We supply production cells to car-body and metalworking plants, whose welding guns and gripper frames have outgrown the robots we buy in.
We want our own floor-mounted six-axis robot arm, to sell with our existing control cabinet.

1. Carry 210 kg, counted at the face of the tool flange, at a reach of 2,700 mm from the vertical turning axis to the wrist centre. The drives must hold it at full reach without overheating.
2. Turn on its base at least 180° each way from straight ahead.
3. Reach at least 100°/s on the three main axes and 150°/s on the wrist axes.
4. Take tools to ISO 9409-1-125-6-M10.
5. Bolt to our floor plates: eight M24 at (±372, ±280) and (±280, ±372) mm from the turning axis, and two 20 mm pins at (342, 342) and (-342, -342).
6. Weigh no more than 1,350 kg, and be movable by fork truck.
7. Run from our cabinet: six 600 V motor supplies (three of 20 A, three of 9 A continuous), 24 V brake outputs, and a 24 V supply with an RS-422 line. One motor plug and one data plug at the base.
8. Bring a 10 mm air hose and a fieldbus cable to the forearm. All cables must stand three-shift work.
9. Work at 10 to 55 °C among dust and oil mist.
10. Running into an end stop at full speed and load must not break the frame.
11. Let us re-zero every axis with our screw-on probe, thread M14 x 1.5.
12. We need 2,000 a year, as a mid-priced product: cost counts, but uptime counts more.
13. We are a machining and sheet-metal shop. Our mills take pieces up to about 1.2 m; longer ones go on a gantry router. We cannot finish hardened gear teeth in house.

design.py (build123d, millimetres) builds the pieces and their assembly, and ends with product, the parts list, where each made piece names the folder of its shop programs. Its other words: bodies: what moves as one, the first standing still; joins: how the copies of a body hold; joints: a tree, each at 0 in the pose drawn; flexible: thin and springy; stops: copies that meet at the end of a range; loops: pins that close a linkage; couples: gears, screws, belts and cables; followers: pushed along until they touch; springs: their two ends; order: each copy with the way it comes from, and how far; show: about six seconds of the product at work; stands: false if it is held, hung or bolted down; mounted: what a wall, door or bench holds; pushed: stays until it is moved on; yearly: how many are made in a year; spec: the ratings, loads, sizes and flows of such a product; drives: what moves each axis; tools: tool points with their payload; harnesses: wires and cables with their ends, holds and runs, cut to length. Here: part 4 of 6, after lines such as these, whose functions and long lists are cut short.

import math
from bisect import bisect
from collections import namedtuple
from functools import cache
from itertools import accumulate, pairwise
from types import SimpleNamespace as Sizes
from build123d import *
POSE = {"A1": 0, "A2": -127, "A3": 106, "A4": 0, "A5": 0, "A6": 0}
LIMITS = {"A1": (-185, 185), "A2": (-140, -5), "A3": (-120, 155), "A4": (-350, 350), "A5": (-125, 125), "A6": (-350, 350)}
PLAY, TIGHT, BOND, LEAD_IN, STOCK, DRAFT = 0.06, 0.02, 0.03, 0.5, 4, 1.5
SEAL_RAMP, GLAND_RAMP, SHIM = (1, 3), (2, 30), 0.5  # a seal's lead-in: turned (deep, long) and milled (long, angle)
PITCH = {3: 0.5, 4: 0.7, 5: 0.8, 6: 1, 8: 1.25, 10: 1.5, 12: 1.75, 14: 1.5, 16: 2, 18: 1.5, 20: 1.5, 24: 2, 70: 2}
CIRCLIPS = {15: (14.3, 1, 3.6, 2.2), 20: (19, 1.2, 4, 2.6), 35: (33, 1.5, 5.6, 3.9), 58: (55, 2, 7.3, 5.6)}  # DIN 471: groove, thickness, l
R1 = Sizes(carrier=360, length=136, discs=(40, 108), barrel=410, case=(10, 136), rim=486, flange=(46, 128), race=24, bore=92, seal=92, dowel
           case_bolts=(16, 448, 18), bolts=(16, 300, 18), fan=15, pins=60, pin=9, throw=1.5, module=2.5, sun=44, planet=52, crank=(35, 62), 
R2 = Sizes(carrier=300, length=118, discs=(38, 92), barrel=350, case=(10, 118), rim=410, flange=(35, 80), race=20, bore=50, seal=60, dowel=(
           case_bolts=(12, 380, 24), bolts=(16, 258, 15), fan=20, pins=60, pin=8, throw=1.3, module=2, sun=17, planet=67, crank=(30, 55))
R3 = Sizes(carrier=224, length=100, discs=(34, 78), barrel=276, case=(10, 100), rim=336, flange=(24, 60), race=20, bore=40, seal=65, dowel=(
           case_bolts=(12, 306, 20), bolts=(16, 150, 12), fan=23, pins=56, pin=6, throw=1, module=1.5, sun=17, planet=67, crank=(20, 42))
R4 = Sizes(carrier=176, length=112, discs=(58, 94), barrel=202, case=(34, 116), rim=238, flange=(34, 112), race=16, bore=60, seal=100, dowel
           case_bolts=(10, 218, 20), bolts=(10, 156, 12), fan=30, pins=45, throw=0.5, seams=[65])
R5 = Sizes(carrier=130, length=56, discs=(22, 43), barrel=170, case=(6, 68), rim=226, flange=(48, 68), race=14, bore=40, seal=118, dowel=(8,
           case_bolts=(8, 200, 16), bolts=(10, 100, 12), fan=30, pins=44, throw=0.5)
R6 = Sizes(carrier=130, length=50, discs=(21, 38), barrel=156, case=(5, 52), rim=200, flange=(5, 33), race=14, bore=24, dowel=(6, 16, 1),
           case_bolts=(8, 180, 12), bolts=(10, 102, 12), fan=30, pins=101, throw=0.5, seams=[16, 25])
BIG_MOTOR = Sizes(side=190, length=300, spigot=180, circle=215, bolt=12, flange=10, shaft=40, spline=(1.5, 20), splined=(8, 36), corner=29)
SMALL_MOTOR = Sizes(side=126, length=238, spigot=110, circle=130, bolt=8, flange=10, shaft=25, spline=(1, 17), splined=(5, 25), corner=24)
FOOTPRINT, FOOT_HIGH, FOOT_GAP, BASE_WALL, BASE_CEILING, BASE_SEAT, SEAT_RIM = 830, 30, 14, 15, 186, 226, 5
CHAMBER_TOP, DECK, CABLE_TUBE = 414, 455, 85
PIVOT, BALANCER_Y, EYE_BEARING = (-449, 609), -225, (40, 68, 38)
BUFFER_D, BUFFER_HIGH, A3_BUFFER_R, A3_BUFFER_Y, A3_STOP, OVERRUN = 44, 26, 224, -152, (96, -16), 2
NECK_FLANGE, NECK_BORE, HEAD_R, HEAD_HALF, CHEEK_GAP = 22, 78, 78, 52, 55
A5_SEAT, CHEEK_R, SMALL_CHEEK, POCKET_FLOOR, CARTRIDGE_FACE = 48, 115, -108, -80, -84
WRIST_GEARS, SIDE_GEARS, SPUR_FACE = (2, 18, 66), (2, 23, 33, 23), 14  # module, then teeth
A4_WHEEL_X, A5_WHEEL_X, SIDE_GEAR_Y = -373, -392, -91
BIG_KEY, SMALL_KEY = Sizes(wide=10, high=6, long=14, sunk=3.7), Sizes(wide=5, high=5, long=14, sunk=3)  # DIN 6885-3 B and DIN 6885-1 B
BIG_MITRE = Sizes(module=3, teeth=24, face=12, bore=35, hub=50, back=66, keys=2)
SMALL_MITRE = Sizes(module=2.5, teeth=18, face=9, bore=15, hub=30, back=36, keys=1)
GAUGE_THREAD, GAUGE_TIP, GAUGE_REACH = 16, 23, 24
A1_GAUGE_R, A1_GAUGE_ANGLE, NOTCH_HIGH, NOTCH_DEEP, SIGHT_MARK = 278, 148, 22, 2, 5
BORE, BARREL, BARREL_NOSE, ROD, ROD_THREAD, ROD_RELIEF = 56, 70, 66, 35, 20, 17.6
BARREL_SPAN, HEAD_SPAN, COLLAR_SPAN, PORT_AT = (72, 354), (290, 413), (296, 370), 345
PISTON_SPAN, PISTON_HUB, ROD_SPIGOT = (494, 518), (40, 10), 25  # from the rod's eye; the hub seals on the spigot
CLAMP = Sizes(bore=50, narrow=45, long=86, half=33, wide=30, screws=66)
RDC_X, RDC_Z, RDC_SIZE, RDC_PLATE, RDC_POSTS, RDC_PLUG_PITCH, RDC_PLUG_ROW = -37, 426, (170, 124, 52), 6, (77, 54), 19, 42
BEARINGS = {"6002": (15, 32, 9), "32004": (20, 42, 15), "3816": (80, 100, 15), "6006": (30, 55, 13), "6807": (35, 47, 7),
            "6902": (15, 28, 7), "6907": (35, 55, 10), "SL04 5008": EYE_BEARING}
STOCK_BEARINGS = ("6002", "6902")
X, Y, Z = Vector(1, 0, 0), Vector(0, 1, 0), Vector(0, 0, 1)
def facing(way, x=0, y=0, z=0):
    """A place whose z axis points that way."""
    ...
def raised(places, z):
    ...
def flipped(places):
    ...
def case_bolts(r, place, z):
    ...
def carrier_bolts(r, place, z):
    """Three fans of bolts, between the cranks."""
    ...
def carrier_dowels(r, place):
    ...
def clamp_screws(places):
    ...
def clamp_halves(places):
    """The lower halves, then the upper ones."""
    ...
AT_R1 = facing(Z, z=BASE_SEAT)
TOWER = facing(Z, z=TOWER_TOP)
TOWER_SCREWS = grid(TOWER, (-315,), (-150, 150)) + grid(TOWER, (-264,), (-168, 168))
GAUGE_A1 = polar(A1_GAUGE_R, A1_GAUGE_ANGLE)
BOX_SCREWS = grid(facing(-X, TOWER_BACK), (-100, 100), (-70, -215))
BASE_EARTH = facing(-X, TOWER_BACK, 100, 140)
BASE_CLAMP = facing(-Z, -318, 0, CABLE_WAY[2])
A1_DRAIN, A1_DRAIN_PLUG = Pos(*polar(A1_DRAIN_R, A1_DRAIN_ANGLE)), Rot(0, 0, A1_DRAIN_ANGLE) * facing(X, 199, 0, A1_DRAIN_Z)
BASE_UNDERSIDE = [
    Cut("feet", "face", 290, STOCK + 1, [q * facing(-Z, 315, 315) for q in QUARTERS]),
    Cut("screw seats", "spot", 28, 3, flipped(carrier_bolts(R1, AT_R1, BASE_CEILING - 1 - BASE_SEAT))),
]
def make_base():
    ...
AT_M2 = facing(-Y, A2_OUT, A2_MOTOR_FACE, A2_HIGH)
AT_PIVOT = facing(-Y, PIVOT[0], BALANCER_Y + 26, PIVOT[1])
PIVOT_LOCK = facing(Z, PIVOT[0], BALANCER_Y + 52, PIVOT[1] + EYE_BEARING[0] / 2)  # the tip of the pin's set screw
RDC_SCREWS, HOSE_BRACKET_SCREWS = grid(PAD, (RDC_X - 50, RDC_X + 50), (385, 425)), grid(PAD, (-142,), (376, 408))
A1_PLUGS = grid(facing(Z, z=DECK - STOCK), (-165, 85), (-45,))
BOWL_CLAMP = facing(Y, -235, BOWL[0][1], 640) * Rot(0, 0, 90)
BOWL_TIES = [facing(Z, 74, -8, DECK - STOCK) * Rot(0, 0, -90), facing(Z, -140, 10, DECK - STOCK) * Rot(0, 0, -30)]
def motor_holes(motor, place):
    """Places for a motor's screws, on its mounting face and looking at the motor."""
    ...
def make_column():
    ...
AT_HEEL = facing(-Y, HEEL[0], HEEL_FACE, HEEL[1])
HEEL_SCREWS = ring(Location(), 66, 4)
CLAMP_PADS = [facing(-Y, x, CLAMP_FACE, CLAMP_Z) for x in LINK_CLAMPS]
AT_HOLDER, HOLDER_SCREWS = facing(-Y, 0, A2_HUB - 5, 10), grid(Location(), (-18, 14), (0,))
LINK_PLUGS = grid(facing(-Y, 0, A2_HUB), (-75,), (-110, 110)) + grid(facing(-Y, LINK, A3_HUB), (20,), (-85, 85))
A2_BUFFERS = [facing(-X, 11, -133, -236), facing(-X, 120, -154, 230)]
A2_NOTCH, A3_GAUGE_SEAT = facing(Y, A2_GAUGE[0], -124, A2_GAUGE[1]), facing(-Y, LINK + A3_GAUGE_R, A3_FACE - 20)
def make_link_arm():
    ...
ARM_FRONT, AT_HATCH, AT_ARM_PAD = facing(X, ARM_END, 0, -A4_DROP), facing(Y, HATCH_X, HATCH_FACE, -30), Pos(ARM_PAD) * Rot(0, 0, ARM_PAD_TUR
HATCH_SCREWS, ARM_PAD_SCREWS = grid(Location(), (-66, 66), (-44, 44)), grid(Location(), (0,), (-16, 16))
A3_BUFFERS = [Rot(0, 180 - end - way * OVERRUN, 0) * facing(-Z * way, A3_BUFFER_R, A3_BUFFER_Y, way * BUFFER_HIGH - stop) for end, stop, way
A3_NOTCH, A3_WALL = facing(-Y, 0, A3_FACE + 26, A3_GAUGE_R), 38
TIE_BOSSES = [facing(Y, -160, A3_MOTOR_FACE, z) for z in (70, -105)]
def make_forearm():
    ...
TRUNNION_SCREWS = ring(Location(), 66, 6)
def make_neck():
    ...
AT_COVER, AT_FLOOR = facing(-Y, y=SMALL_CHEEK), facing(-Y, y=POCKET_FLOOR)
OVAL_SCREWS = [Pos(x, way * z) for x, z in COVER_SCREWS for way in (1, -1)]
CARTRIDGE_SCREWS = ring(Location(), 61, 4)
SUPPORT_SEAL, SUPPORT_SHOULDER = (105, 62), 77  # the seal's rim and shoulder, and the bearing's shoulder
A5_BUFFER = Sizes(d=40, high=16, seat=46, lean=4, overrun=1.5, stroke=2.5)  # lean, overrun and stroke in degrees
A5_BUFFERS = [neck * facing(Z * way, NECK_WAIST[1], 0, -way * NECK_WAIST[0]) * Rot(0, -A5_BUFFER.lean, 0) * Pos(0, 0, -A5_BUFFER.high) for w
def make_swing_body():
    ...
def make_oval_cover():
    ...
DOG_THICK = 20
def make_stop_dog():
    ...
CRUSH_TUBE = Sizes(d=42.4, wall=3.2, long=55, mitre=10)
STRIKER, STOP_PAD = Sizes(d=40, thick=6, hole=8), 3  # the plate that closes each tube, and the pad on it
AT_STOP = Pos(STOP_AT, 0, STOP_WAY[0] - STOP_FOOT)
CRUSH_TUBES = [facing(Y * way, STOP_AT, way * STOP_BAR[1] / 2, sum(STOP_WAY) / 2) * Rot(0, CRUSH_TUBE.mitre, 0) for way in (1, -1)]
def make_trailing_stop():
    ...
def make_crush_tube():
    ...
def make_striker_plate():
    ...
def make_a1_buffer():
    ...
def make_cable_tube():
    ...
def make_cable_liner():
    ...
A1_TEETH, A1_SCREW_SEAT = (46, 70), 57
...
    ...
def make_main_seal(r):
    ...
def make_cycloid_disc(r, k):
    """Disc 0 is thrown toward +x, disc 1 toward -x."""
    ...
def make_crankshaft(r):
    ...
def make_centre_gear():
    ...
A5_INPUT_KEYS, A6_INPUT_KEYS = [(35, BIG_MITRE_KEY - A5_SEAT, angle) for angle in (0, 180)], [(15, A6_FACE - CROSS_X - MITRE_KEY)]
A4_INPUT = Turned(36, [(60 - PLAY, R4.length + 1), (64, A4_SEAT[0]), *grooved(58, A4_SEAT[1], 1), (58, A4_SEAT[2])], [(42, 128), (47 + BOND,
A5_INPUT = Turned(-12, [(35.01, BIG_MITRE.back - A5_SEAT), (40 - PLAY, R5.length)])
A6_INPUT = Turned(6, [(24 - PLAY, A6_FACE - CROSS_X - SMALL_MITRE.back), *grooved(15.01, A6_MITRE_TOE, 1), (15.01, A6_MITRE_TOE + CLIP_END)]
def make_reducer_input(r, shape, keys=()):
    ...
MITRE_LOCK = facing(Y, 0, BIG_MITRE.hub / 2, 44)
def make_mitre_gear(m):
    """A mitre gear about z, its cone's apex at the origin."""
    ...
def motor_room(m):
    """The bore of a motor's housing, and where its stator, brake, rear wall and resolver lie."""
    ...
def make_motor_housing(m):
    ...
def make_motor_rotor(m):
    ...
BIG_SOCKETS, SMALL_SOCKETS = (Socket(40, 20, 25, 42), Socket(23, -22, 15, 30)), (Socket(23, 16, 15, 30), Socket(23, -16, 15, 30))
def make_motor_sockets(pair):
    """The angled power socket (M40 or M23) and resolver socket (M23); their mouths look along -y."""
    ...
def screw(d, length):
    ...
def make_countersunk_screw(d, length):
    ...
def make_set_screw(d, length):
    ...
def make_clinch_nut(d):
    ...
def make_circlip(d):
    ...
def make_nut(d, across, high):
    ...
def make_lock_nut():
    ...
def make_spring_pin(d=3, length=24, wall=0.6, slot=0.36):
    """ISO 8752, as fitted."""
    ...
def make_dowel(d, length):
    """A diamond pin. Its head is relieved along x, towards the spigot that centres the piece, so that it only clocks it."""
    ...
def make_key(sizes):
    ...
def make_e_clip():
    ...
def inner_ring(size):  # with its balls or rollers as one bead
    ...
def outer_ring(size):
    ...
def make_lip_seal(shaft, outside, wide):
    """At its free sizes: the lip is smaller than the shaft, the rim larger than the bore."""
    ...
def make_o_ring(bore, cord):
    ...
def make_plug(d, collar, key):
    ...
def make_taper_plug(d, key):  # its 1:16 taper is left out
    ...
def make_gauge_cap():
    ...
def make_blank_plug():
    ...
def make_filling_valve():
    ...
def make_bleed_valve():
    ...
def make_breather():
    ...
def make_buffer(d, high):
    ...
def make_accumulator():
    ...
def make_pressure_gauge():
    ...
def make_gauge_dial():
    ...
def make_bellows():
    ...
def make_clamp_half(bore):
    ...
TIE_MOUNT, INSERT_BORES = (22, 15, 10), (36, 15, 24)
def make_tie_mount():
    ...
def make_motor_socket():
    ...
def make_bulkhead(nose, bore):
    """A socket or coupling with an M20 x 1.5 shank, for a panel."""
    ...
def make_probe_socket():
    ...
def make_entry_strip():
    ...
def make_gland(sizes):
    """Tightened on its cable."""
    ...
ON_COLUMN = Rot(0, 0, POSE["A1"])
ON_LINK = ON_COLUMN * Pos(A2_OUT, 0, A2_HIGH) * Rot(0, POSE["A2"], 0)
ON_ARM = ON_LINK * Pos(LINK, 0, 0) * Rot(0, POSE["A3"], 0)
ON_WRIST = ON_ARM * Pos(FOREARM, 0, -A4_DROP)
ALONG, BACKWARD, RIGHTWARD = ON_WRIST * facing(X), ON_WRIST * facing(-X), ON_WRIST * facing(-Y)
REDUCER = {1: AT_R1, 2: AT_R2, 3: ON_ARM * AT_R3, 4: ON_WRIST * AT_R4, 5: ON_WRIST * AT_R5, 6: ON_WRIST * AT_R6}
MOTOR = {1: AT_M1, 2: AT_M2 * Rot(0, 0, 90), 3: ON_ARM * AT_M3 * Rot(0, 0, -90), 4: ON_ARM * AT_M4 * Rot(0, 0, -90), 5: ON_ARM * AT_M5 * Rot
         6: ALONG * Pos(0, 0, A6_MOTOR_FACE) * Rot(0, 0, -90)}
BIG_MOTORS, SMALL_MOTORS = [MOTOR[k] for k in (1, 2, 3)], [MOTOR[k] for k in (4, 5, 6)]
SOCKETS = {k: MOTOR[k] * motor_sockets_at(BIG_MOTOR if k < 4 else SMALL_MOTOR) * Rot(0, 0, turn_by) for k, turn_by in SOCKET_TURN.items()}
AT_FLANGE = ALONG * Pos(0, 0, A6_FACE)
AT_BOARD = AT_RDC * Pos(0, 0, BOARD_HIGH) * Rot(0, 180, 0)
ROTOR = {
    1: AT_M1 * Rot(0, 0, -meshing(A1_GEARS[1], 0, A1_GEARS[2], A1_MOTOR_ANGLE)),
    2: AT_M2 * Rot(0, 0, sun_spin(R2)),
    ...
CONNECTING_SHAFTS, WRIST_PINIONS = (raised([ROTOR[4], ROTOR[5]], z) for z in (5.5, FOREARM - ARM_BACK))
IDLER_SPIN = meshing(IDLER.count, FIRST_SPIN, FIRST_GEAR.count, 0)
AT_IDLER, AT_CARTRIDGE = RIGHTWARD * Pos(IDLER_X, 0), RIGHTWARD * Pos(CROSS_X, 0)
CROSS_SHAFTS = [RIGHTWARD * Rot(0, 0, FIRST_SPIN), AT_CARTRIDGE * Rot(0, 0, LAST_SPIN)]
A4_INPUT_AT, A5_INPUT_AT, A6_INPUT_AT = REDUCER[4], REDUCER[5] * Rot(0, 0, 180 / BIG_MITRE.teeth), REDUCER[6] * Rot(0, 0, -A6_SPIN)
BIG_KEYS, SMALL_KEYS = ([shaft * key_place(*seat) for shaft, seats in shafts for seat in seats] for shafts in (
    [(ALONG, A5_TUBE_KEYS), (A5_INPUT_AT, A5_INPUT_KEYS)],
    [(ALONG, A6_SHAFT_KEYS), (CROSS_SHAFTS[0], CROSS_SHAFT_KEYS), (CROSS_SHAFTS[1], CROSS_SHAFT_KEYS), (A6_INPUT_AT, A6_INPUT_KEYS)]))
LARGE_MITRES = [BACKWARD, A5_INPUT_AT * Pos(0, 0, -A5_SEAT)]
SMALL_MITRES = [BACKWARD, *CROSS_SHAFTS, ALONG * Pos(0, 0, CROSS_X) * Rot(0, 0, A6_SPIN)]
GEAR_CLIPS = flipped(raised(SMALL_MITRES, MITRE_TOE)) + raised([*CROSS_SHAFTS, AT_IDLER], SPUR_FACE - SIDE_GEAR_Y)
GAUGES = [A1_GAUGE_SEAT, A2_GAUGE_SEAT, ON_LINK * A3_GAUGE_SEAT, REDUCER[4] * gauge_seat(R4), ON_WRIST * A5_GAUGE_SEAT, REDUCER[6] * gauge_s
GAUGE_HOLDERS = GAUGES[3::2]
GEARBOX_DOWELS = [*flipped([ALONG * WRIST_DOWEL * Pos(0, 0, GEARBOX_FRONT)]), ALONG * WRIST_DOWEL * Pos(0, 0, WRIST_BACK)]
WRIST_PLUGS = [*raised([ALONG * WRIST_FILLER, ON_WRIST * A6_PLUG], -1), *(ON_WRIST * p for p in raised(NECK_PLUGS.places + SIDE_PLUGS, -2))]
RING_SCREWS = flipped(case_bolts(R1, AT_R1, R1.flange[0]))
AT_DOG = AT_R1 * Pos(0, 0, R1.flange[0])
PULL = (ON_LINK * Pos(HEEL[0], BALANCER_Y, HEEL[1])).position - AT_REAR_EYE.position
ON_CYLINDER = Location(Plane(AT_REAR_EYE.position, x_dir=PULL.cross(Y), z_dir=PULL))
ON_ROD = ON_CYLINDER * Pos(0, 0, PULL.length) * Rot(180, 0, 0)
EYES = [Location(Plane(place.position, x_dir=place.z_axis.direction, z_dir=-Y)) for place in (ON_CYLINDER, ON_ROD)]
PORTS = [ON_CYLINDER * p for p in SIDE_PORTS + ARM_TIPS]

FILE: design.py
PINS = flipped([EYES[0] * Pos(0, 0, EYE_BEARING[2] / 2), ON_LINK * AT_HEEL])
OUTWARD = PULL.normalized()

# Clamps: a stack of two at each side of A1, then those of the outer hose, and those of the hose through the link arm
STACKS = [BASE_CLAMP, BOWL_CLAMP]
STACKED = raised(STACKS, 2 * CLAMP.half)
OUTER_CLAMPS = [SHELF_CLAMPS[1], *(ON_LINK * p for p in CLAMP_PADS), ON_ARM * AT_ARM_PAD * ARM_CLAMPS[1]]
INNER_CLAMPS = [SHELF_CLAMPS[0], ON_LINK * AT_HOLDER * HOLDER_CLAMP, ON_ARM * AT_ARM_PAD * ARM_CLAMPS[0]]
WIDE_CLAMPS = STACKS + STACKED + OUTER_CLAMPS
TIE_MOUNTS = [ON_ARM * p for p in TIE_BOSSES] + BOWL_TIES
EARTH_POINTS = [AT_PLATE * EARTH_STUD * facing(-Z, z=-3), BASE_EARTH * Pos(0, 0, 3)]
GLANDS = [ON_ARM * AT_HATCH * gland.at * Pos(0, 0, 3) for gland in (POWER_GLAND, SIGNAL_GLAND)]
BULKHEADS = [AT_PLATE * p for p in (DATA_SOCKET, BUS_SOCKET, AIR_SOCKET)]

if __name__ == "__main__":
    a1_main_bearing = make_main_bearing(R1)
    a1_crankshaft = make_crankshaft(R1)
    a1_crank_bearing = annulus(*R1.crank, 0, 15)
    a2_main_bearing = make_main_bearing(R2)
    a2_crankshaft = make_crankshaft(R2)
    a2_crank_bearing = annulus(*R2.crank, 0, 15)
    a3_main_bearing = make_main_bearing(R3)
    a3_crankshaft = make_crankshaft(R3)
    a3_crank_bearing = annulus(*R3.crank, 0, 15)
    a4_main_bearing = make_main_bearing(R4)
    a5_main_bearing = make_main_bearing(R5)
    a6_main_bearing = make_main_bearing(R6)
    a1_centre_bearing = annulus(100 + PLAY, 125, 0, 13)
    large_motor_housing = make_motor_housing(BIG_MOTOR)
    large_motor_stator = annulus(motor_room(BIG_MOTOR).gap, motor_room(BIG_MOTOR).bore, *motor_room(BIG_MOTOR).stator)
    large_motor_rotor = make_motor_rotor(BIG_MOTOR)
    large_motor_brake = annulus(BIG_MOTOR.shaft + 7, motor_room(BIG_MOTOR).bore, *motor_room(BIG_MOTOR).brake)
    large_motor_resolver = annulus(BIG_MOTOR.shaft + 1, motor_room(BIG_MOTOR).gap + 10, *motor_room(BIG_MOTOR).resolver)
    large_motor_bearing = annulus(BIG_MOTOR.shaft, 2 * BIG_MOTOR.shaft, -15, 0)
    large_motor_sockets = make_motor_sockets(BIG_SOCKETS)
    small_motor_housing = make_motor_housing(SMALL_MOTOR)
    small_motor_stator = annulus(motor_room(SMALL_MOTOR).gap, motor_room(SMALL_MOTOR).bore, *motor_room(SMALL_MOTOR).stator)
    small_motor_rotor = make_motor_rotor(SMALL_MOTOR)
    small_motor_brake = annulus(SMALL_MOTOR.shaft + 7, motor_room(SMALL_MOTOR).bore, *motor_room(SMALL_MOTOR).brake)
    small_motor_resolver = annulus(SMALL_MOTOR.shaft + 1, motor_room(SMALL_MOTOR).gap + 10, *motor_room(SMALL_MOTOR).resolver)
    small_motor_bearing = annulus(SMALL_MOTOR.shaft, 2 * SMALL_MOTOR.shaft, -15, 0)
    small_motor_sockets = make_motor_sockets(SMALL_SOCKETS)
    large_motor_ring = make_o_ring(BIG_MOTOR.spigot - 5, 2.5)
    large_dowel = make_dowel(*R1.dowel[:2])
    small_dowel = make_dowel(*R4.dowel[:2])
    a5_dowel = make_dowel(*R5.dowel[:2])
    crush_tube = make_crush_tube()
    striker_plate = make_striker_plate()
    a1_buffer = make_a1_buffer()
    pinion_set_screw = make_set_screw(6, 10)
    connecting_shaft = make_connecting_shaft()
    shaft_end = make_shaft_end()
    wrist_pinion_seal = make_lip_seal(20, 35, 7)
    large_mitre_gear = make_mitre_gear(BIG_MITRE)
    small_mitre_gear = make_mitre_gear(SMALL_MITRE)
    cross_shaft = make_cross_shaft()
    large_key = make_key(BIG_KEY)
    parallel_key = make_key(SMALL_KEY)
    large_shim = annulus(BIG_MITRE.bore + PLAY, 45, 0, SHIM)
    small_shim = annulus(SMALL_MITRE.bore + PLAY, 21, 0, SHIM)
    mitre_set_screw = make_set_screw(6, 6)
    gear_circlip = make_circlip(15)
    pinion_circlip = make_circlip(20)
    wheel_circlip = make_circlip(35)
    balancer_eye = make_balancer_eye()
    accumulator = make_accumulator()
    balancer_pin = make_balancer_pin()
    thrust_ring = make_thrust_ring()
    gauge_cartridge = make_gauge_cartridge()
    gauge_pin = make_gauge_pin()
    gauge_spring = make_gauge_spring()
    gauge_clip = make_e_clip()
    gauge_cap = make_gauge_cap()
    gauge_holder = make_gauge_holder()
    reference_piece = make_reference_piece()
    stop_buffer = make_buffer(BUFFER_D, BUFFER_HIGH)
    a5_buffer = make_buffer(A5_BUFFER.d, A5_BUFFER.high)
    oil_plug = make_taper_plug(18, 8)
    wrist_oil_plug = make_taper_plug(14, 7)
    signal_socket = make_bulkhead(23, 18)
    panel_nut = make_nut(20, 24, 4)
    earth_nut = make_nut(8, 13, 6.8)
    hood_nut = make_clinch_nut(6)
    socket_nut = make_clinch_nut(4)
    wide_clamp_half = make_clamp_half(CLAMP.bore)
    narrow_clamp_half = make_clamp_half(CLAMP.narrow)
    large_clamp_insert, small_clamp_insert, core_clamp_insert = (annulus(bore, CLAMP.bore + 1, -CLAMP.wide / 2, CLAMP.wide / 2) for bore in INSERT_BORES)
    tie_mount = make_tie_mount()
    tower_washer = annulus(8.4, 16, 0, 1.6)
    a3_carrier_washer = annulus(17, 28, 0, 2.5)
    forearm_bracket_screw = make_countersunk_screw(6, 16)
    idler_screw = make_countersunk_screw(6, 20)
    assembly = Compound(children=[
        Location() * make_base(),  # Base-1
        ON_COLUMN * make_column(),  # Column-1
        ON_LINK * make_link_arm(),  # Link arm-1
        ON_ARM * make_forearm(),  # Forearm-1
        ALONG * make_wrist_gearbox(),  # Wrist gearbox-1
        ON_WRIST * make_neck(),  # Neck-1
        ON_WRIST * make_swing_body(),  # Swing body-1
        AT_FLANGE * make_tool_flange(),  # Tool flange-1
        ON_WRIST * AT_COVER * make_oval_cover(),  # Oval cover-1
        REDUCER[5] * Pos(0, 0, R5.case[1]) * make_a5_cover(),  # A5 cover-1
        REDUCER[1] * make_reducer_case(R1),  # A1 reducer case-1
        REDUCER[1] * make_reducer_carrier(R1),  # A1 reducer carrier-1
        *[place * a1_main_bearing for place in [REDUCER[1] * Pos(0, 0, z) for z in (R1.discs[0] - race_wide(R1), R1.discs[1])]],  # A1 main bearing
        REDUCER[1] * Pos(0, 0, R1.case[0]) * make_main_seal(R1),  # A1 main seal-1
        REDUCER[1] * Pos(R1.throw, 0) * make_cycloid_disc(R1, 0),  # A1 first cycloid disc-1
        REDUCER[1] * Pos(-R1.throw, 0) * make_cycloid_disc(R1, 1),  # A1 second cycloid disc-1
        *[place * a1_crankshaft for place in [REDUCER[1] * p for p in cranks(R1)]],  # A1 crankshaft
        *[place * a1_crank_bearing for place in [REDUCER[1] * p for z in (R1.discs[0] - 15, R1.discs[1]) for p in raised(cranks(R1), z)]],  # A1 crank bearing
        REDUCER[1] * Pos(0, 0, o_ring_seat(R1)) * make_o_ring(R1.barrel - 5, 3),  # A1 O-ring-1
        REDUCER[1] * Pos(0, 0, 1.2) * make_o_ring(R1.seal, 3),  # A1 face ring-1
        REDUCER[1] * A1_DRAIN * Pos(0, 0, 1.2) * make_o_ring(DRAIN_RING, 3),  # A1 drain ring-1
        REDUCER[2] * make_reducer_case(R2),  # A2 reducer case-1
        REDUCER[2] * make_reducer_carrier(R2),  # A2 reducer carrier-1
        *[place * a2_main_bearing for place in [REDUCER[2] * Pos(0, 0, z) for z in (R2.discs[0] - race_wide(R2), R2.discs[1])]],  # A2 main bearing
        REDUCER[2] * Pos(0, 0, R2.case[0]) * make_main_seal(R2),  # A2 main seal-1
        REDUCER[2] * Pos(R2.throw, 0) * make_cycloid_disc(R2, 0),  # A2 first cycloid disc-1
        REDUCER[2] * Pos(-R2.throw, 0) * make_cycloid_disc(R2, 1),  # A2 second cycloid disc-1
        *[place * a2_crankshaft for place in [REDUCER[2] * p for p in cranks(R2)]],  # A2 crankshaft
        *[place * a2_crank_bearing for place in [REDUCER[2] * p for z in (R2.discs[0] - 15, R2.discs[1]) for p in raised(cranks(R2), z)]],  # A2 crank bearing
        REDUCER[2] * Pos(0, 0, o_ring_seat(R2)) * make_o_ring(R2.barrel - 5, 3),  # A2 O-ring-1
        REDUCER[2] * Pos(0, 0, 1.2) * make_o_ring(R2.seal, 3),  # A2 face ring-1
        REDUCER[3] * make_reducer_case(R3),  # A3 reducer case-1
        REDUCER[3] * make_reducer_carrier(R3),  # A3 reducer carrier-1
        *[place * a3_main_bearing for place in [REDUCER[3] * Pos(0, 0, z) for z in (R3.discs[0] - race_wide(R3), R3.discs[1])]],  # A3 main bearing
        REDUCER[3] * Pos(0, 0, R3.case[0]) * make_main_seal(R3),  # A3 main seal-1
        REDUCER[3] * Pos(R3.throw, 0) * make_cycloid_disc(R3, 0),  # A3 first cycloid disc-1
        REDUCER[3] * Pos(-R3.throw, 0) * make_cycloid_disc(R3, 1),  # A3 second cycloid disc-1
        *[place * a3_crankshaft for place in [REDUCER[3] * p for p in cranks(R3)]],  # A3 crankshaft
        *[place * a3_crank_bearing for place in [REDUCER[3] * p for z in (R3.discs[0] - 15, R3.discs[1]) for p in raised(cranks(R3), z)]],  # A3 crank bearing
        REDUCER[3] * Pos(0, 0, o_ring_seat(R3)) * make_o_ring(R3.barrel - 5, 3),  # A3 O-ring-1
        REDUCER[3] * Pos(0, 0, 1.2) * make_o_ring(R3.seal, 3),  # A3 face ring-1
        REDUCER[4] * make_reducer_case(R4),  # A4 reducer case-1
        REDUCER[4] * make_reducer_carrier(R4),  # A4 reducer carrier-1
        *[place * a4_main_bearing for place in [REDUCER[4] * Pos(0, 0, z) for z in (R4.discs[0] - race_wide(R4), R4.discs[1])]],  # A4 main bearing
        REDUCER[4] * Pos(0, 0, R4.case[0]) * make_main_seal(R4),  # A4 main seal-1
        Pos(A4_INPUT_AT.x_axis.direction * R4.throw) * REDUCER[4] * make_cycloid_disc(R4, 0),  # A4 first cycloid disc-1
        Pos(A4_INPUT_AT.x_axis.direction * -R4.throw) * REDUCER[4] * make_cycloid_disc(R4, 1),  # A4 second cycloid disc-1
        A4_INPUT_AT * make_reducer_input(R4, A4_INPUT),  # A4 reducer input-1
        REDUCER[4] * Pos(0, 0, 1.2) * make_o_ring(R4.seal, 3),  # A4 face ring-1
        REDUCER[5] * make_reducer_case(R5),  # A5 reducer case-1
        REDUCER[5] * make_reducer_carrier(R5),  # A5 reducer carrier-1
        *[place * a5_main_bearing for place in [REDUCER[5] * Pos(0, 0, z) for z in (R5.discs[0] - race_wide(R5), R5.discs[1])]],  # A5 main bearing
        REDUCER[5] * Pos(0, 0, R5.case[0]) * make_main_seal(R5),  # A5 main seal-1
        Pos(A5_INPUT_AT.x_axis.direction * R5.throw) * REDUCER[5] * make_cycloid_disc(R5, 0),  # A5 first cycloid disc-1
        Pos(A5_INPUT_AT.x_axis.direction * -R5.throw) * REDUCER[5] * make_cycloid_disc(R5, 1),  # A5 second cycloid disc-1
        A5_INPUT_AT * make_reducer_input(R5, A5_INPUT, A5_INPUT_KEYS),  # A5 reducer input-1
        REDUCER[5] * Pos(0, 0, o_ring_seat(R5)) * make_o_ring(R5.barrel - 5, 3),  # A5 O-ring-1
        REDUCER[5] * Pos(0, 0, 1.2) * make_o_ring(R5.seal, 3),  # A5 face ring-1
        REDUCER[6] * make_reducer_case(R6),  # A6 reducer case-1
        REDUCER[6] * make_reducer_carrier(R6),  # A6 reducer carrier-1
        *[place * a6_main_bearing for place in [REDUCER[6] * Pos(0, 0, z) for z in (R6.discs[0] - race_wide(R6), R6.discs[1])]],  # A6 main bearing
        REDUCER[6] * Pos(0, 0, R6.case[0]) * make_main_seal(R6),  # A6 main seal-1
        Pos(A6_INPUT_AT.x_axis.direction * R6.throw) * REDUCER[6] * make_cycloid_disc(R6, 0),  # A6 first cycloid disc-1
        Pos(A6_INPUT_AT.x_axis.direction * -R6.throw) * REDUCER[6] * make_cycloid_disc(R6, 1),  # A6 second cycloid disc-1
        A6_INPUT_AT * make_reducer_input(R6, A6_INPUT, A6_INPUT_KEYS),  # A6 reducer input-1
        REDUCER[6] * Pos(0, 0, o_ring_seat(R6)) * make_o_ring(R6.barrel - 5, 3),  # A6 O-ring-1
        REDUCER[1] * make_centre_gear(),  # A1 centre gear-1
        *[place * a1_centre_bearing for place in [Pos(0, 0, z) for z in (BASE_SEAT + R1.length - 13, CHAMBER_TOP)]],  # A1 centre bearing
        *[place * large_motor_housing for place in BIG_MOTORS],  # Large motor housing
        *[place * large_motor_stator for place in BIG_MOTORS],  # Large motor stator
        *[place * large_motor_rotor for place in [ROTOR[k] for k in (1, 2, 3)]],  # Large motor rotor
        *[place * large_motor_brake for place in BIG_MOTORS],  # Large motor brake
        *[place * large_motor_resolver for place in BIG_MOTORS],  # Large motor resolver
        *[place * large_motor_bearing for place in [p * Pos(0, 0, z) for p in BIG_MOTORS for z in (-7, motor_room(BIG_MOTOR).wall[1])]],  # Large motor bearing
        *[place * large_motor_sockets for place in [SOCKETS[k] for k in (1, 2, 3)]],  # Large motor sockets
        *[place * small_motor_housing for place in SMALL_MOTORS],  # Small motor housing
        *[place * small_motor_stator for place in SMALL_MOTORS],  # Small motor stator
        *[place * small_motor_rotor for place in [ROTOR[k] for k in (4, 5, 6)]],  # Small motor rotor
        *[place * small_motor_brake for place in SMALL_MOTORS],  # Small motor brake
        *[place * small_motor_resolver for place in SMALL_MOTORS],  # Small motor resolver
        *[place * small_motor_bearing for place in [p * Pos(0, 0, z) for p in SMALL_MOTORS for z in (-7, motor_room(SMALL_MOTOR).wall[1])]],  # Small motor bearing
        *[place * small_motor_sockets for place in [SOCKETS[k] for k in (4, 5, 6)]],  # Small motor sockets
        *[place * large_motor_ring for place in raised(BIG_MOTORS[:2], 5)],  # Large motor ring
        MOTOR[6] * Pos(0, 0, 5) * make_o_ring(SMALL_MOTOR.spigot - 5, 2.5),  # Small motor ring-1
        *[place * large_dowel for place in [p for k, r in ((1, R1), (2, R2), (3, R3)) for p in raised(flipped(carrier_dowels(r, REDUCER[k])), 1 - r.dowel[1] / 2)]],  # Large dowel
        *[place * small_dowel for place in raised([*carrier_dowels(R4, REDUCER[4]), *carrier_dowels(R6, REDUCER[6]), *GEARBOX_DOWELS], -8)],  # Small dowel
        *[place * Rot(0, 0, 360 * k / R5.dowel[2]) * a5_dowel for k, place in enumerate(raised(carrier_dowels(R5, REDUCER[5]), -10))],  # A5 dowel
        AT_R1 * make_cable_tube(),  # Cable tube-1
        AT_R1 * make_cable_liner(),  # Cable liner-1
        facing(-Z, z=CHAMBER_TOP + 26) * make_lip_seal(CABLE_TUBE, 110, 12),  # Cable tube seal-1
        AT_DOG * make_stop_dog(),  # Stop dog-1
        AT_STOP * make_trailing_stop(),  # Trailing stop-1
        *[place * crush_tube for place in CRUSH_TUBES],  # Crush tube
        *[place * striker_plate for place in raised(CRUSH_TUBES, CRUSH_TUBE.long)],  # Striker plate
        *[place * a1_buffer for place in raised(CRUSH_TUBES, CRUSH_TUBE.long + STRIKER.thick)],  # A1 buffer
        Location() * make_tower_cover(),  # Tower cover-1
        ROTOR[1] * make_a1_pinion(),  # A1 pinion-1
        ROTOR[2] * make_a2_pinion(),  # A2 pinion-1
        ROTOR[3] * make_a3_pinion(),  # A3 pinion-1
        *[place * pinion_set_screw for place in [ROTOR[k] * SET_SCREW.places[0] * Pos(0, 0, -0.5) for k in (2, 3)]],  # Pinion set screw
        ROTOR[1] * Pos(0, 0, A1_SCREW_SEAT) * screw(12, 45),  # A1 pinion screw-1
        REDUCER[3] * Pos(0, 0, -13) * inner_ring("6006"),  # A3 pinion bearing inner ring-1
        REDUCER[3] * Pos(0, 0, -13) * outer_ring("6006"),  # A3 pinion bearing outer ring-1
        REDUCER[3] * Pos(0, 0, -21) * make_lip_seal(30, 47, 7),  # A3 pinion seal-1
        *[place * connecting_shaft for place in CONNECTING_SHAFTS],  # Connecting shaft
        *[place * shaft_end for place in CONNECTING_SHAFTS + flipped(raised(CONNECTING_SHAFTS, CONNECTING_SHAFT))],  # Shaft end
        ROTOR[6] * Pos(0, 0, 5.5) * make_a6_coupling(),  # A6 coupling-1
        ROTOR[6] * Pos(0, 0, 5.5) * COUPLING_PIN.places[0] * Pos(0, 0, -0.5) * make_spring_pin(),  # Coupling pin-1
        WRIST_PINIONS[0] * make_a4_pinion(),  # A4 pinion-1
        WRIST_PINIONS[1] * make_a5_pinion(),  # A5 pinion-1
        *[place * inner_ring("32004") for place in [p * Pos(0, 0, z) for p in WRIST_PINIONS for z in PINION_BEARINGS]],  # Wrist pinion bearing inner ring
        *[place * outer_ring("32004") for place in [p * Pos(0, 0, z) for p in WRIST_PINIONS for z in PINION_BEARINGS]],  # Wrist pinion bearing outer ring
        *[place * wrist_pinion_seal for place in raised(WRIST_PINIONS, PINION_SEAL)],  # Wrist pinion seal
        ALONG * Pos(0, 0, A4_WHEEL_X) * make_a4_wheel(),  # A4 wheel-1
        ALONG * Pos(0, 0, A5_WHEEL_X) * make_a5_wheel(),  # A5 wheel-1
        ALONG * make_a5_tube(),  # A5 tube-1
        ALONG * make_a6_shaft(),  # A6 shaft-1
        ALONG * make_neck_sleeve(),  # Neck sleeve-1
        REDUCER[4] * Pos(0, 0, A4_INPUT.inside[0][1]) * inner_ring("6807"),  # Tube rear bearing inner ring-1
        REDUCER[4] * Pos(0, 0, A4_INPUT.inside[0][1]) * outer_ring("6807"),  # Tube rear bearing outer ring-1
        *[place * inner_ring("6907") for place in [ALONG * Pos(0, 0, z) for z in SLEEVE_BEARINGS]],  # Sleeve bearing inner ring
        *[place * outer_ring("6907") for place in [ALONG * Pos(0, 0, z) for z in SLEEVE_BEARINGS]],  # Sleeve bearing outer ring
        BACKWARD * Pos(0, 0, SMALL_MITRE.back) * inner_ring("6902"),  # A6 shaft bearing inner ring-1
        BACKWARD * Pos(0, 0, SMALL_MITRE.back) * outer_ring("6902"),  # A6 shaft bearing outer ring-1
        *[place * large_mitre_gear for place in LARGE_MITRES],  # Large mitre gear
        *[place * small_mitre_gear for place in SMALL_MITRES],  # Small mitre gear
        RIGHTWARD * make_trunnion(),  # Trunnion-1
        AT_CARTRIDGE * make_bearing_cartridge(),  # Bearing cartridge-1
        RIGHTWARD * Pos(0, 0, SUPPORT_SEAL[1]) * inner_ring("3816"),  # A5 support bearing inner ring-1
        RIGHTWARD * Pos(0, 0, SUPPORT_SEAL[1]) * outer_ring("3816"),  # A5 support bearing outer ring-1
        RIGHTWARD * Pos(0, 0, SUPPORT_SEAL[1] - 7) * make_lip_seal(80, SUPPORT_SEAL[0], 7),  # Trunnion seal-1
        *[place * cross_shaft for place in CROSS_SHAFTS],  # Cross shaft
        *[place * inner_ring("6002") for place in [p * Pos(0, 0, z) for p in CROSS_SHAFTS for z in CROSS_BEARINGS]],  # Cross shaft bearing inner ring
        *[place * outer_ring("6002") for place in [p * Pos(0, 0, z) for p in CROSS_SHAFTS for z in CROSS_BEARINGS]],  # Cross shaft bearing outer ring
        CROSS_SHAFTS[0] * Pos(0, 0, -SIDE_GEAR_Y) * make_first_side_gear(),  # First side gear-1
        AT_IDLER * Pos(0, 0, -SIDE_GEAR_Y) * Rot(0, 0, IDLER_SPIN) * make_idler_gear(),  # Idler gear-1
        CROSS_SHAFTS[1] * Pos(0, 0, -SIDE_GEAR_Y) * make_last_side_gear(),  # Last side gear-1
        AT_IDLER * make_idler_pin(),  # Idler pin-1
        *[place * inner_ring("6902") for place in [AT_IDLER * Pos(0, 0, z - SIDE_GEAR_Y) for z in (0, 7)]],  # Idler bearing inner ring
        *[place * outer_ring("6902") for place in [AT_IDLER * Pos(0, 0, z - SIDE_GEAR_Y) for z in (0, 7)]],  # Idler bearing outer ring
        *[place * large_key for place in BIG_KEYS],  # Large key
        *[place * parallel_key for place in SMALL_KEYS],  # Parallel key
        *[place * large_shim for place in raised(LARGE_MITRES, BIG_MITRE.back - SHIM)],  # Large shim
        *[place * small_shim for place in raised(SMALL_MITRES, SMALL_MITRE.back - SHIM)],  # Small shim
        *[place * mitre_set_screw for place in [p * MITRE_LOCK * Pos(0, 0, -1.5) for p in LARGE_MITRES]],  # Mitre set screw
        *[place * gear_circlip for place in GEAR_CLIPS],  # Gear circlip
        *[place * pinion_circlip for place in flipped(raised(WRIST_PINIONS, PINION_BEARINGS[0]))],  # Pinion circlip
        *[place * wheel_circlip for place in [BACKWARD * Pos(0, 0, -A5_WHEEL_X), ALONG * Pos(0, 0, A5_WHEEL_X + SPUR_FACE)]],  # Wheel circlip
        BACKWARD * Pos(0, 0, -A4_WHEEL_X) * make_circlip(58),  # A4 wheel circlip-1

        BACKWARD * Pos(0, 0, -SLEEVE_BEARINGS[0]) * make_circlip(35),  # Sleeve circlip-1
        *[place * balancer_eye for place in EYES],  # Balancer eye
        ON_CYLINDER * make_cylinder_bottom(),  # Cylinder bottom-1
        ON_CYLINDER * make_cylinder_barrel(),  # Cylinder barrel-1
        ON_CYLINDER * make_cylinder_head(),  # Cylinder head-1
        ON_ROD * make_piston_rod(),  # Piston rod-1
        ON_ROD * Pos(0, 0, PISTON_SPAN[0]) * make_piston(),  # Piston-1
        ON_ROD * Pos(0, 0, PISTON_SPAN[0]) * annulus(BORE - 9, BORE + 1.2, 9.5, 14.5),  # Piston seal-1
        ON_CYLINDER * facing(-Z, z=ROD_SEAL[1]) * make_lip_seal(ROD, ROD + 10, 7),  # Rod seal-1
        ON_CYLINDER * Pos(0, 0, BARREL_SEAL) * make_o_ring(BARREL_NOSE - 5, 3),  # Barrel O-ring-1
        ON_CYLINDER * Pos(0, 0, BARREL_GROOVE[1]) * annulus(BARREL_GROOVE[0], BARREL_NOSE, 0, BACK_UP),  # Barrel back-up ring-1
        ON_CYLINDER * facing(-Z, z=HEAD_SPAN[0]) * make_lock_nut(),  # Head lock nut-1
        ON_ROD * Pos(0, 0, SPIGOT_GROOVE[1] + 1.8) * make_o_ring(SPIGOT_GROOVE[0], 2.5),  # Piston O-ring-1
        ON_ROD * Pos(0, 0, SPIGOT_GROOVE[2]) * annulus(SPIGOT_GROOVE[0], ROD_SPIGOT, -BACK_UP, 0),  # Back-up ring-1
        ON_CYLINDER * BREATHER.places[0] * make_breather(),  # Breather-1
        ON_CYLINDER * annulus(ROD, ROD + 4 + 4 * TIGHT, *ROD_BUSH),  # Rod bush-1
        ON_CYLINDER * Pos(0, 0, ROD_BUSH[1]) * make_lip_seal(ROD, ROD + 10, 7),  # Rod wiper-1
        ON_CYLINDER * make_bellows(),  # Bellows-1
        *[place * accumulator for place in [ON_CYLINDER * p for p in ACCUMULATOR_PORTS]],  # Accumulator
        PORTS[0] * make_pressure_gauge(),  # Pressure gauge-1
        PORTS[0] * make_gauge_dial(),  # Gauge dial-1
        PORTS[1] * make_plug(14, 19, 6),  # Bursting disc-1
        PORTS[2] * make_filling_valve(),  # Filling valve-1
        PORTS[3] * make_bleed_valve(),  # Bleed valve-1
        PORTS[4] * make_plug(14, 19, 6),  # Riser plug-1
        *[place * inner_ring("SL04 5008") for place in raised(EYES, -EYE_BEARING[2] / 2)],  # Eye bearing inner ring
        *[place * outer_ring("SL04 5008") for place in raised(EYES, -EYE_BEARING[2] / 2)],  # Eye bearing outer ring
        *[place * balancer_pin for place in PINS],  # Balancer pin
        PIVOT_LOCK * Pos(0, 0, 30) * make_set_screw(12, 30),  # Pivot set screw-1
        *[place * thrust_ring for place in [AT_PIVOT, EYES[1] * Pos(0, 0, EYE_BEARING[2] / 2)]],  # Thrust ring
        ON_LINK * AT_HEEL * make_pin_plate(),  # Pin plate-1
        PINS[0] * Rot(180, 0, 0) * annulus(13.5, 44, 0, 4),  # Pivot washer-1
        *[place * gauge_cartridge for place in GAUGES],  # Gauge cartridge
        *[place * gauge_pin for place in GAUGES],  # Gauge pin
        *[place * gauge_spring for place in raised(GAUGES, GAUGE_SPRING[0])],  # Gauge spring
        *[place * gauge_clip for place in raised(GAUGES, -GAUGE_THREAD - 0.65)],  # Gauge clip
        *[place * gauge_cap for place in GAUGES],  # Gauge cap
        *[place * gauge_holder for place in GAUGE_HOLDERS],  # Gauge holder
        *[place * screw(5, 16) for place in [holder * p for holder in GAUGE_HOLDERS for p in GAUGE_SCREWS]],  # Gauge holder screw
        *[place * reference_piece for place in [TOWER * Pos(*GAUGE_A1, TOWER_COVER) * Rot(0, 0, A1_GAUGE_ANGLE - 180), ON_LINK * A2_NOTCH * Rot(0, 0, 129), ON_ARM * A3_NOTCH * Rot(0, 0, -90)]],  # Reference piece
        *[place * stop_buffer for place in [ON_LINK * p for p in A2_BUFFERS] + [ON_ARM * p for p in A3_BUFFERS]],  # Stop buffer
        *[place * a5_buffer for place in [ON_WRIST * p for p in A5_BUFFERS]],  # A5 buffer
        *[place * oil_plug for place in A1_PLUGS + [ON_LINK * p for p in LINK_PLUGS]],  # Oil plug
        A1_DRAIN_PLUG * Pos(0, 0, -2) * make_taper_plug(14, 7),  # A1 drain plug-1
        *[place * wrist_oil_plug for place in WRIST_PLUGS],  # Wrist oil plug
        ALONG * WRIST_DRAIN * make_plug(14, 19, 6),  # Wrist drain plug-1
        Location() * make_box_frame(),  # Box frame-1
        AT_PLATE * make_connector_plate(),  # Connector plate-1
        Location() * make_box_hood(),  # Box hood-1
        Location() * make_box_side(),  # Box side-1
        AT_PLATE * MOTOR_SOCKET * make_motor_socket(),  # Motor socket-1
        *[place * signal_socket for place in BULKHEADS[:2]],  # Signal socket
        BULKHEADS[2] * make_bulkhead(20, 5),  # Air coupling-1
        *[place * panel_nut for place in raised(BULKHEADS, -7)],  # Panel nut
        AT_PLATE * EARTH_STUD * screw(8, 25),  # Earth stud-1
        BASE_EARTH * Pos(0, 0, 22) * make_set_screw(8, 35),  # Base earth stud-1
        *[place * earth_nut for place in EARTH_POINTS + raised(EARTH_POINTS, 7.8)],  # Earth nut
        *[place * hood_nut for place in flipped(raised(HOOD_SCREWS, -3))],  # Hood nut
        *[place * socket_nut for place in [AT_PLATE * p for p in flipped(raised(SOCKET_SCREWS, -3))]],  # Socket nut
        ON_COLUMN * make_column_bracket(),  # Column bracket-1
        ON_ARM * AT_ARM_PAD * make_forearm_bracket(),  # Forearm bracket-1
        ON_LINK * AT_HOLDER * make_hose_holder(),  # Hose holder-1
        ON_ARM * AT_HATCH * make_hatch_cover(),  # Hatch cover-1
        GLANDS[0] * make_gland(POWER_GLAND),  # Power gland-1
        GLANDS[1] * make_gland(SIGNAL_GLAND),  # Signal gland-1
        GLANDS[0] * Pos(0, 0, -7) * make_nut(POWER_GLAND.thread, POWER_GLAND.across, 4),  # Power gland nut-1
        GLANDS[1] * Pos(0, 0, -7) * make_nut(SIGNAL_GLAND.thread, SIGNAL_GLAND.across, 4),  # Signal gland nut-1
        *[place * wide_clamp_half for place in clamp_halves(WIDE_CLAMPS)],  # Wide clamp half
        *[place * narrow_clamp_half for place in clamp_halves(INNER_CLAMPS)],  # Narrow clamp half
        BASE_CLAMP * facing(X, z=CLAMP.half) * core_clamp_insert,  # Core clamp insert-1
        BOWL_CLAMP * facing(X, z=CLAMP.half) * large_clamp_insert,  # Large clamp insert-1
        *[place * small_clamp_insert for place in [p * facing(X, z=CLAMP.half) for p in STACKED]],  # Small clamp insert
        *[place * tie_mount for place in TIE_MOUNTS],  # Tie mount
        *[place * screw(5, 10) for place in raised(TIE_MOUNTS, 2)],  # Tie mount screw
        AT_RDC * make_resolver_plate(),  # Resolver plate-1
        AT_RDC * make_resolver_gasket(),  # Resolver gasket-1
        AT_RDC * make_resolver_box(),  # Resolver box-1
        AT_BOARD * make_resolver_board(),  # Resolver board-1
        AT_RDC * make_entry_strip(),  # Entry strip-1
        AT_RDC * PROBE_SOCKET * make_probe_socket(),  # Probe socket-1
        AT_RDC * RDC_BLANK * make_blank_plug(),  # Blank plug-1
        *[place * screw(16, 60) for place in raised(BASE_UNDERSIDE[1].places, -BASE_UNDERSIDE[1].depth)],  # A1 carrier screw
        *[place * screw(16, 100) for place in RING_SCREWS[2:-2]],  # A1 ring screw
        *[place * screw(16, 120) for place in raised(RING_SCREWS[:2] + RING_SCREWS[-2:], DOG_THICK)],  # Stop dog screw
        *[place * screw(12, 65) for place in flipped(case_bolts(R2, REDUCER[2], R2.flange[0]))],  # A2 case screw
        *[place * screw(16, 50) for place in flipped(carrier_bolts(R2, AT_M2, 17))],  # A2 carrier screw
        *[place * screw(12, 55) for place in flipped(case_bolts(R3, REDUCER[3], R3.flange[0]))],  # A3 case screw
        *[place * a3_carrier_washer for place in flipped(carrier_bolts(R3, REDUCER[3], -A3_WALL))],  # A3 carrier washer
        *[place * screw(16, 60) for place in flipped(carrier_bolts(R3, REDUCER[3], -A3_WALL - 2.5))],  # A3 carrier screw
        *[place * screw(12, 25) for place in [p for motor in BIG_MOTORS for p in raised(motor_holes(BIG_MOTOR, motor), BIG_MOTOR.flange)]],  # Large motor screw
        *[place * screw(8, 25) for place in [p for motor in SMALL_MOTORS for p in raised(motor_holes(SMALL_MOTOR, motor), SMALL_MOTOR.flange)]],  # Small motor screw
        *[place * screw(10, 180) for place in flipped(case_bolts(R4, REDUCER[4], R4.flange[0]))],  # Wrist screw
        *[place * screw(6, 90) for place in [ALONG * p for p in raised(GEARBOX_SPOTS[0].places, -GEARBOX_SPOTS[0].depth)]],  # Gearbox screw
        *[place * screw(10, 40) for place in flipped(carrier_bolts(R4, REDUCER[4], -NECK_FLANGE))],  # Neck screw
        *[place * screw(10, 70) for place in carrier_bolts(R5, REDUCER[5], R5.length)],  # A5 carrier screw
        *[place * screw(8, 25) for place in case_bolts(R5, REDUCER[5], R5.flange[1] - 9)],  # A5 case screw
        *[place * screw(5, 12) for place in [REDUCER[5] * p for p in raised(A5_COVER_SCREWS, R5.case[1] + 4)]],  # A5 cover screw
        *[place * screw(8, 35) for place in flipped(case_bolts(R6, REDUCER[6], R6.flange[0] + 9))],  # A6 case screw
        *[place * screw(10, 20) for place in [AT_FLANGE * p for p in raised(FLANGE_SCREWS, -FLANGE_HOLES[0].depth)]],  # Flange screw
        *[place * screw(6, 35) for place in [RIGHTWARD * p for p in raised(TRUNNION_SCREWS, -CARTRIDGE_FACE - 7)]],  # Trunnion screw
        *[place * screw(4, 12) for place in [AT_CARTRIDGE * p for p in raised(CARTRIDGE_SCREWS, -CARTRIDGE_FACE)]],  # Cartridge screw
        *[place * idler_screw for place in [AT_IDLER * p for p in IDLER_SINKS[0].places]],  # Idler screw
        *[place * screw(6, 20) for place in [ON_WRIST * AT_COVER * p for p in raised(OVAL_SCREWS, 8)]],  # Oval cover screw
        *[place * screw(12, 20) for place in flipped(raised(PINS, -4))],  # Pin screw
        *[place * screw(8, 20) for place in [ON_LINK * AT_HEEL * p for p in raised(HEEL_SCREWS, 4)]],  # Pin plate screw
        *[place * tower_washer for place in raised(TOWER_SCREWS, TOWER_COVER)],  # Tower washer
        *[place * screw(8, 20) for place in raised(TOWER_SCREWS, TOWER_COVER + 1.6)],  # Tower screw
        *[place * screw(8, 16) for place in raised(BOX_SCREWS, 3)],  # Box screw
        *[place * screw(6, 10) for place in raised(HOOD_SCREWS, 2)],  # Hood screw
        *[place * screw(4, 10) for place in [AT_PLATE * p for p in raised(SOCKET_SCREWS, 4)]],  # Socket screw
        *[place * screw(10, 20) for place in raised(HOSE_BRACKET_SCREWS, 6)],  # Column bracket screw
        *[place * forearm_bracket_screw for place in [ON_ARM * AT_ARM_PAD * p for p in ARM_BRACKET_SINKS[0].places]],  # Forearm bracket screw
        *[place * screw(6, 80) for place in raised(clamp_screws(OUTER_CLAMPS[-1:]), 2 * CLAMP.half)],  # Forearm clamp screw
        *[place * screw(8, 16) for place in [ON_LINK * AT_HOLDER * p for p in raised(HOLDER_SCREWS, 6)]],  # Hose holder screw
        *[place * screw(6, 16) for place in [ON_ARM * AT_HATCH * p for p in raised(HATCH_SCREWS, 3)]],  # Hatch screw
        *[place * screw(6, 140) for place in raised(clamp_screws(STACKED), 2 * CLAMP.half)],  # Stacked clamp screw
        *[place * screw(6, 75) for place in raised(clamp_screws(OUTER_CLAMPS[:-1] + INNER_CLAMPS), 2 * CLAMP.half)],  # Clamp screw
        *[place * screw(6, 16) for place in raised(RDC_SCREWS, RDC_PLATE)],  # Resolver plate screw
        *[place * screw(5, 50) for place in [AT_RDC * p for p in raised(RDC_CORNERS, RDC_SIZE[2] - RDC_OUTSIDE[0].depth)]],  # Resolver box screw
        *[place * screw(3, 6) for place in [AT_BOARD * p for p in raised(BOARD_SCREWS, BOARD[2])]],  # Board screw
    ])


# The product

# The foundry delivers the aluminium castings in temper T6: solution-treated, quenched and aged before they are machined
IRON, CAST_ALLOY, SHEET_ALLOY, MILD_STEEL = "ductile iron", "aluminium A356", "aluminium 5052-H32", "mild steel S235"
ALLOY_STEEL, GEAR_STEEL, CARBON_STEEL, WELD_STEEL = "alloy steel 42CrMo4", "case-hardening steel 16MnCr5", "steel C45", "structural steel S355"
STAINLESS = "stainless steel 303"
ORANGE, BLACK, STEEL = "#fa6a0a paint", "#232426 paint", "steel"
REDUCERS = {
    1: "hollow two-stage cycloidal reducer, size 700, with centre gear",
    2: "two-stage cycloidal reducer, size 700",
    3: "two-stage cycloidal reducer, size 500",
    4: "hollow cycloidal reducer, size 240, 44 to 1",
    5: "cycloidal reducer, size 220, 44 to 1",
    6: "cycloidal reducer, size 200, 100 to 1",
}
MOTORS = {  # the rated torque holds at standstill and falls with speed; the peak torque and the top speed are for the seconds of a move
    "Large": "AC servomotor 190, 600 V, 27 N m at 20 A, 80 N m peak, 4800 rpm at most, with 24 V brake, resolver and shaft seal",
    "Small": "AC servomotor 126, 600 V, 11 N m at 9 A, 33 N m peak, 5000 rpm at most, with 24 V brake, resolver and shaft seal",
}
DIAL_GAUGE = "back-entry pressure gauge 63, 0 to 400 bar, M14 x 1.5 with ED seal"


def axis(place):
    return place.z_axis.direction


def copies(name, first, last):
    return [f"{name}-{k}" for k in range(first, last + 1)]


def thread(d, place, length, male=False):
    return {"male": male, "d": d, "pitch": PITCH[d], "from": place.position, "to": (place * Pos(0, 0, -length)).position}


def stud(d, length):
    return thread(d, Location(), length, True)


def made(folder, material, finish, **more):
    return {"folder": folder, "material": material, "finish": finish, **more}


def bought(name, finish, grams, threads=()):
    return {"bought": name, "finish": finish, "grams": grams, "threads": threads}


def rubber(name):
    return {"bought": name, "material": "rubber NBR", "finish": "black rubber"}


def clamp_half(bore):
    return {"bought": f"pipe clamp half after DIN 3015 group 6, bored {bore}", "material": "PP", "finish": "dark grey plastic", "grams": 40}


def reducer(k, finish=STEEL, threads=()):
    return {"bought": REDUCERS[k], "material": ALLOY_STEEL, "finish": finish, "threads": [thread(d, place, depth) for d, depth, place in threads]}


def bearing(size):
    kind = {"SL04 5008": "C3 roller", "32004": "matched taper roller", "3816": "double-row angular-contact ball"}.get(size, "ball")
    name = f"BEARING {size}" if size in STOCK_BEARINGS else f"{kind} bearing {size}, " + " x ".join(map(str, BEARINGS[size]))
    return {"bought": name, "material": "bearing steel 100Cr6", "finish": STEEL}


def circlip(d):
    return {"bought": f"shaft circlip DIN 471 {d} x {CIRCLIPS[d][1]}", "material": "spring steel", "finish": "blackened steel", "flexible": True}


def rings(name, k):
    return [f"{name} inner ring-{k}", f"{name} outer ring-{k}"]


def seated(name, k, shaft, housing, outer="glue"):
    """A k5 shaft, and a sliding bore with retaining compound, which leaves the bearing its clearance. Shoulders and circlips take the thrust."""
    return [list(join) for join in zip(rings(name, k), (shaft, housing), ("press", outer))]


def reducer_shell(k):
    return [f"A{k} {part}-1" for part in ("reducer case", "reducer carrier", "main seal", "first cycloid disc", "second cycloid disc")] + copies(f"A{k} main bearing", 1, 2)


def main_reducer(k):
    return [*reducer_shell(k), *copies(f"A{k} crankshaft", 1, 3), *copies(f"A{k} crank bearing", 1, 6)]


def wrist_reducer(k):
    return [*reducer_shell(k), f"A{k} reducer input-1"]


def motor(size, k):
    return [f"{size} motor {part}-{k}" for part in ("housing", "stator", "rotor", "brake", "resolver", "sockets")] + copies(f"{size} motor bearing", 2 * k - 1, 2 * k)


def put(names, way=None, travel=None, **more):
    return {"put": names, **({"from": way, "travel": travel} if travel else {}), **more}


def group(name, way=None, travel=None, steps=(), **more):
    return [{"group": name, "steps": steps}, put([f"@{name}"], way, travel, **more)]


def gauge(k):
    return [f"Gauge {part}-{k}" for part in ("cartridge", "spring", "cap")]


def gauge_steps(k, travel=30):
    out = axis(GAUGES[k - 1])
    return group(f"A{k} gauge", out, travel, steps=[
        put([f"Gauge cartridge-{k}"]),
        put([f"Gauge spring-{k}"], out, 25),
        put([f"Gauge pin-{k}"], out, 40),
        put([f"Gauge clip-{k}"], -GAUGES[k - 1].x_axis.direction, 12),
    ]) + [put([f"Gauge cap-{k}"], out, travel)]


def gauge_joint(k, on):
    """The pin's slide, with its axis at the zero mark."""
    at_zero = {f"A{k}": ZERO_MARKS[k - 1] - POSE[f"A{k}"]}
    return {"name": f"A{k} gauge pin", "type": "slide", "on": on, "moves": f"A{k} gauge pin", "at": (GAUGES[k - 1] * Pos(0, 0, GAUGE_SPRING[0])).position,
            "axis": -axis(GAUGES[k - 1]), "range": [0, GAUGE_DROP], **({"after": at_zero} if at_zero[f"A{k}"] else {})}


def gauge_spring_ends(k, on):
    floor, head = ((GAUGES[k - 1] * Pos(0, 0, z)).position for z in GAUGE_SPRING)
    return {"copy": f"Gauge spring-{k}", "from": [on, floor], "to": [f"A{k} gauge pin", head]}


def hinge(name, on, place, moves=None):
    travel = {"range": [end - POSE[name] for end in LIMITS[name]]} if name in LIMITS else {}
    return {"name": name, "type": "hinge", "on": on, "moves": moves or name, "at": place.position, "axis": axis(place), **travel}


def couple(follows, drive, ratio, follower, driver, **more):
    return {"follows": follows, "drive": drive, "ratio": ratio, "between": [follower, driver], **more}


def disc_joints(k, r, crank, place):
    turns = sorted((end - POSE[f"A{k}"]) * r.pins * (1 if k == 2 else -1) for end in LIMITS[f"A{k}"])
    return [{**hinge(f"A{k} {which} disc", crank, place * Pos(way * r.throw, 0, r.discs[0])), "range": turns} for which, way in (("first", 1), ("second", -1))]


def crank_joints(k, r, on):
    places = [REDUCER[k] * p for p in cranks(r)]
    return [*(hinge(f"A{k} crank {n}", on, p) for n, p in enumerate(raised(places, r.discs[0]), 1)), *disc_joints(k, r, f"A{k} crank 1", places[0])]


def disc_couples(k, ratio, output):
    """The discs turn back on their cranks as fast as these turn in the carrier."""
    return [couple(f"A{k} {which} disc", f"A{k}", -ratio, f"A{k} {which} cycloid disc-1", f"A{k} reducer {output}-1", unit=True) for which in ("first", "second")]


def crank_couples(k):
    return [couple(f"A{k} crank {n}", f"A{k} first disc", -1, f"A{k} crankshaft-{n}", f"A{k} first cycloid disc-1", unit=True) for n in (1, 2, 3)]


def input_couple(k, ratio):
    return couple(f"A{k} input", f"A{k} first disc", ratio, f"A{k} reducer input-1", f"A{k} first cycloid disc-1", unit=True)


def drive(k, rated, peak, speed, **more):
    size, n = ("Large", k) if k < 4 else ("Small", k - 3)
    return {"joint": f"A{k}", "by": [f"{size} motor stator-{n}", f"{size} motor rotor-{n}"], "rated": rated, "peak": peak, "speed": speed, "brake": True, **more}
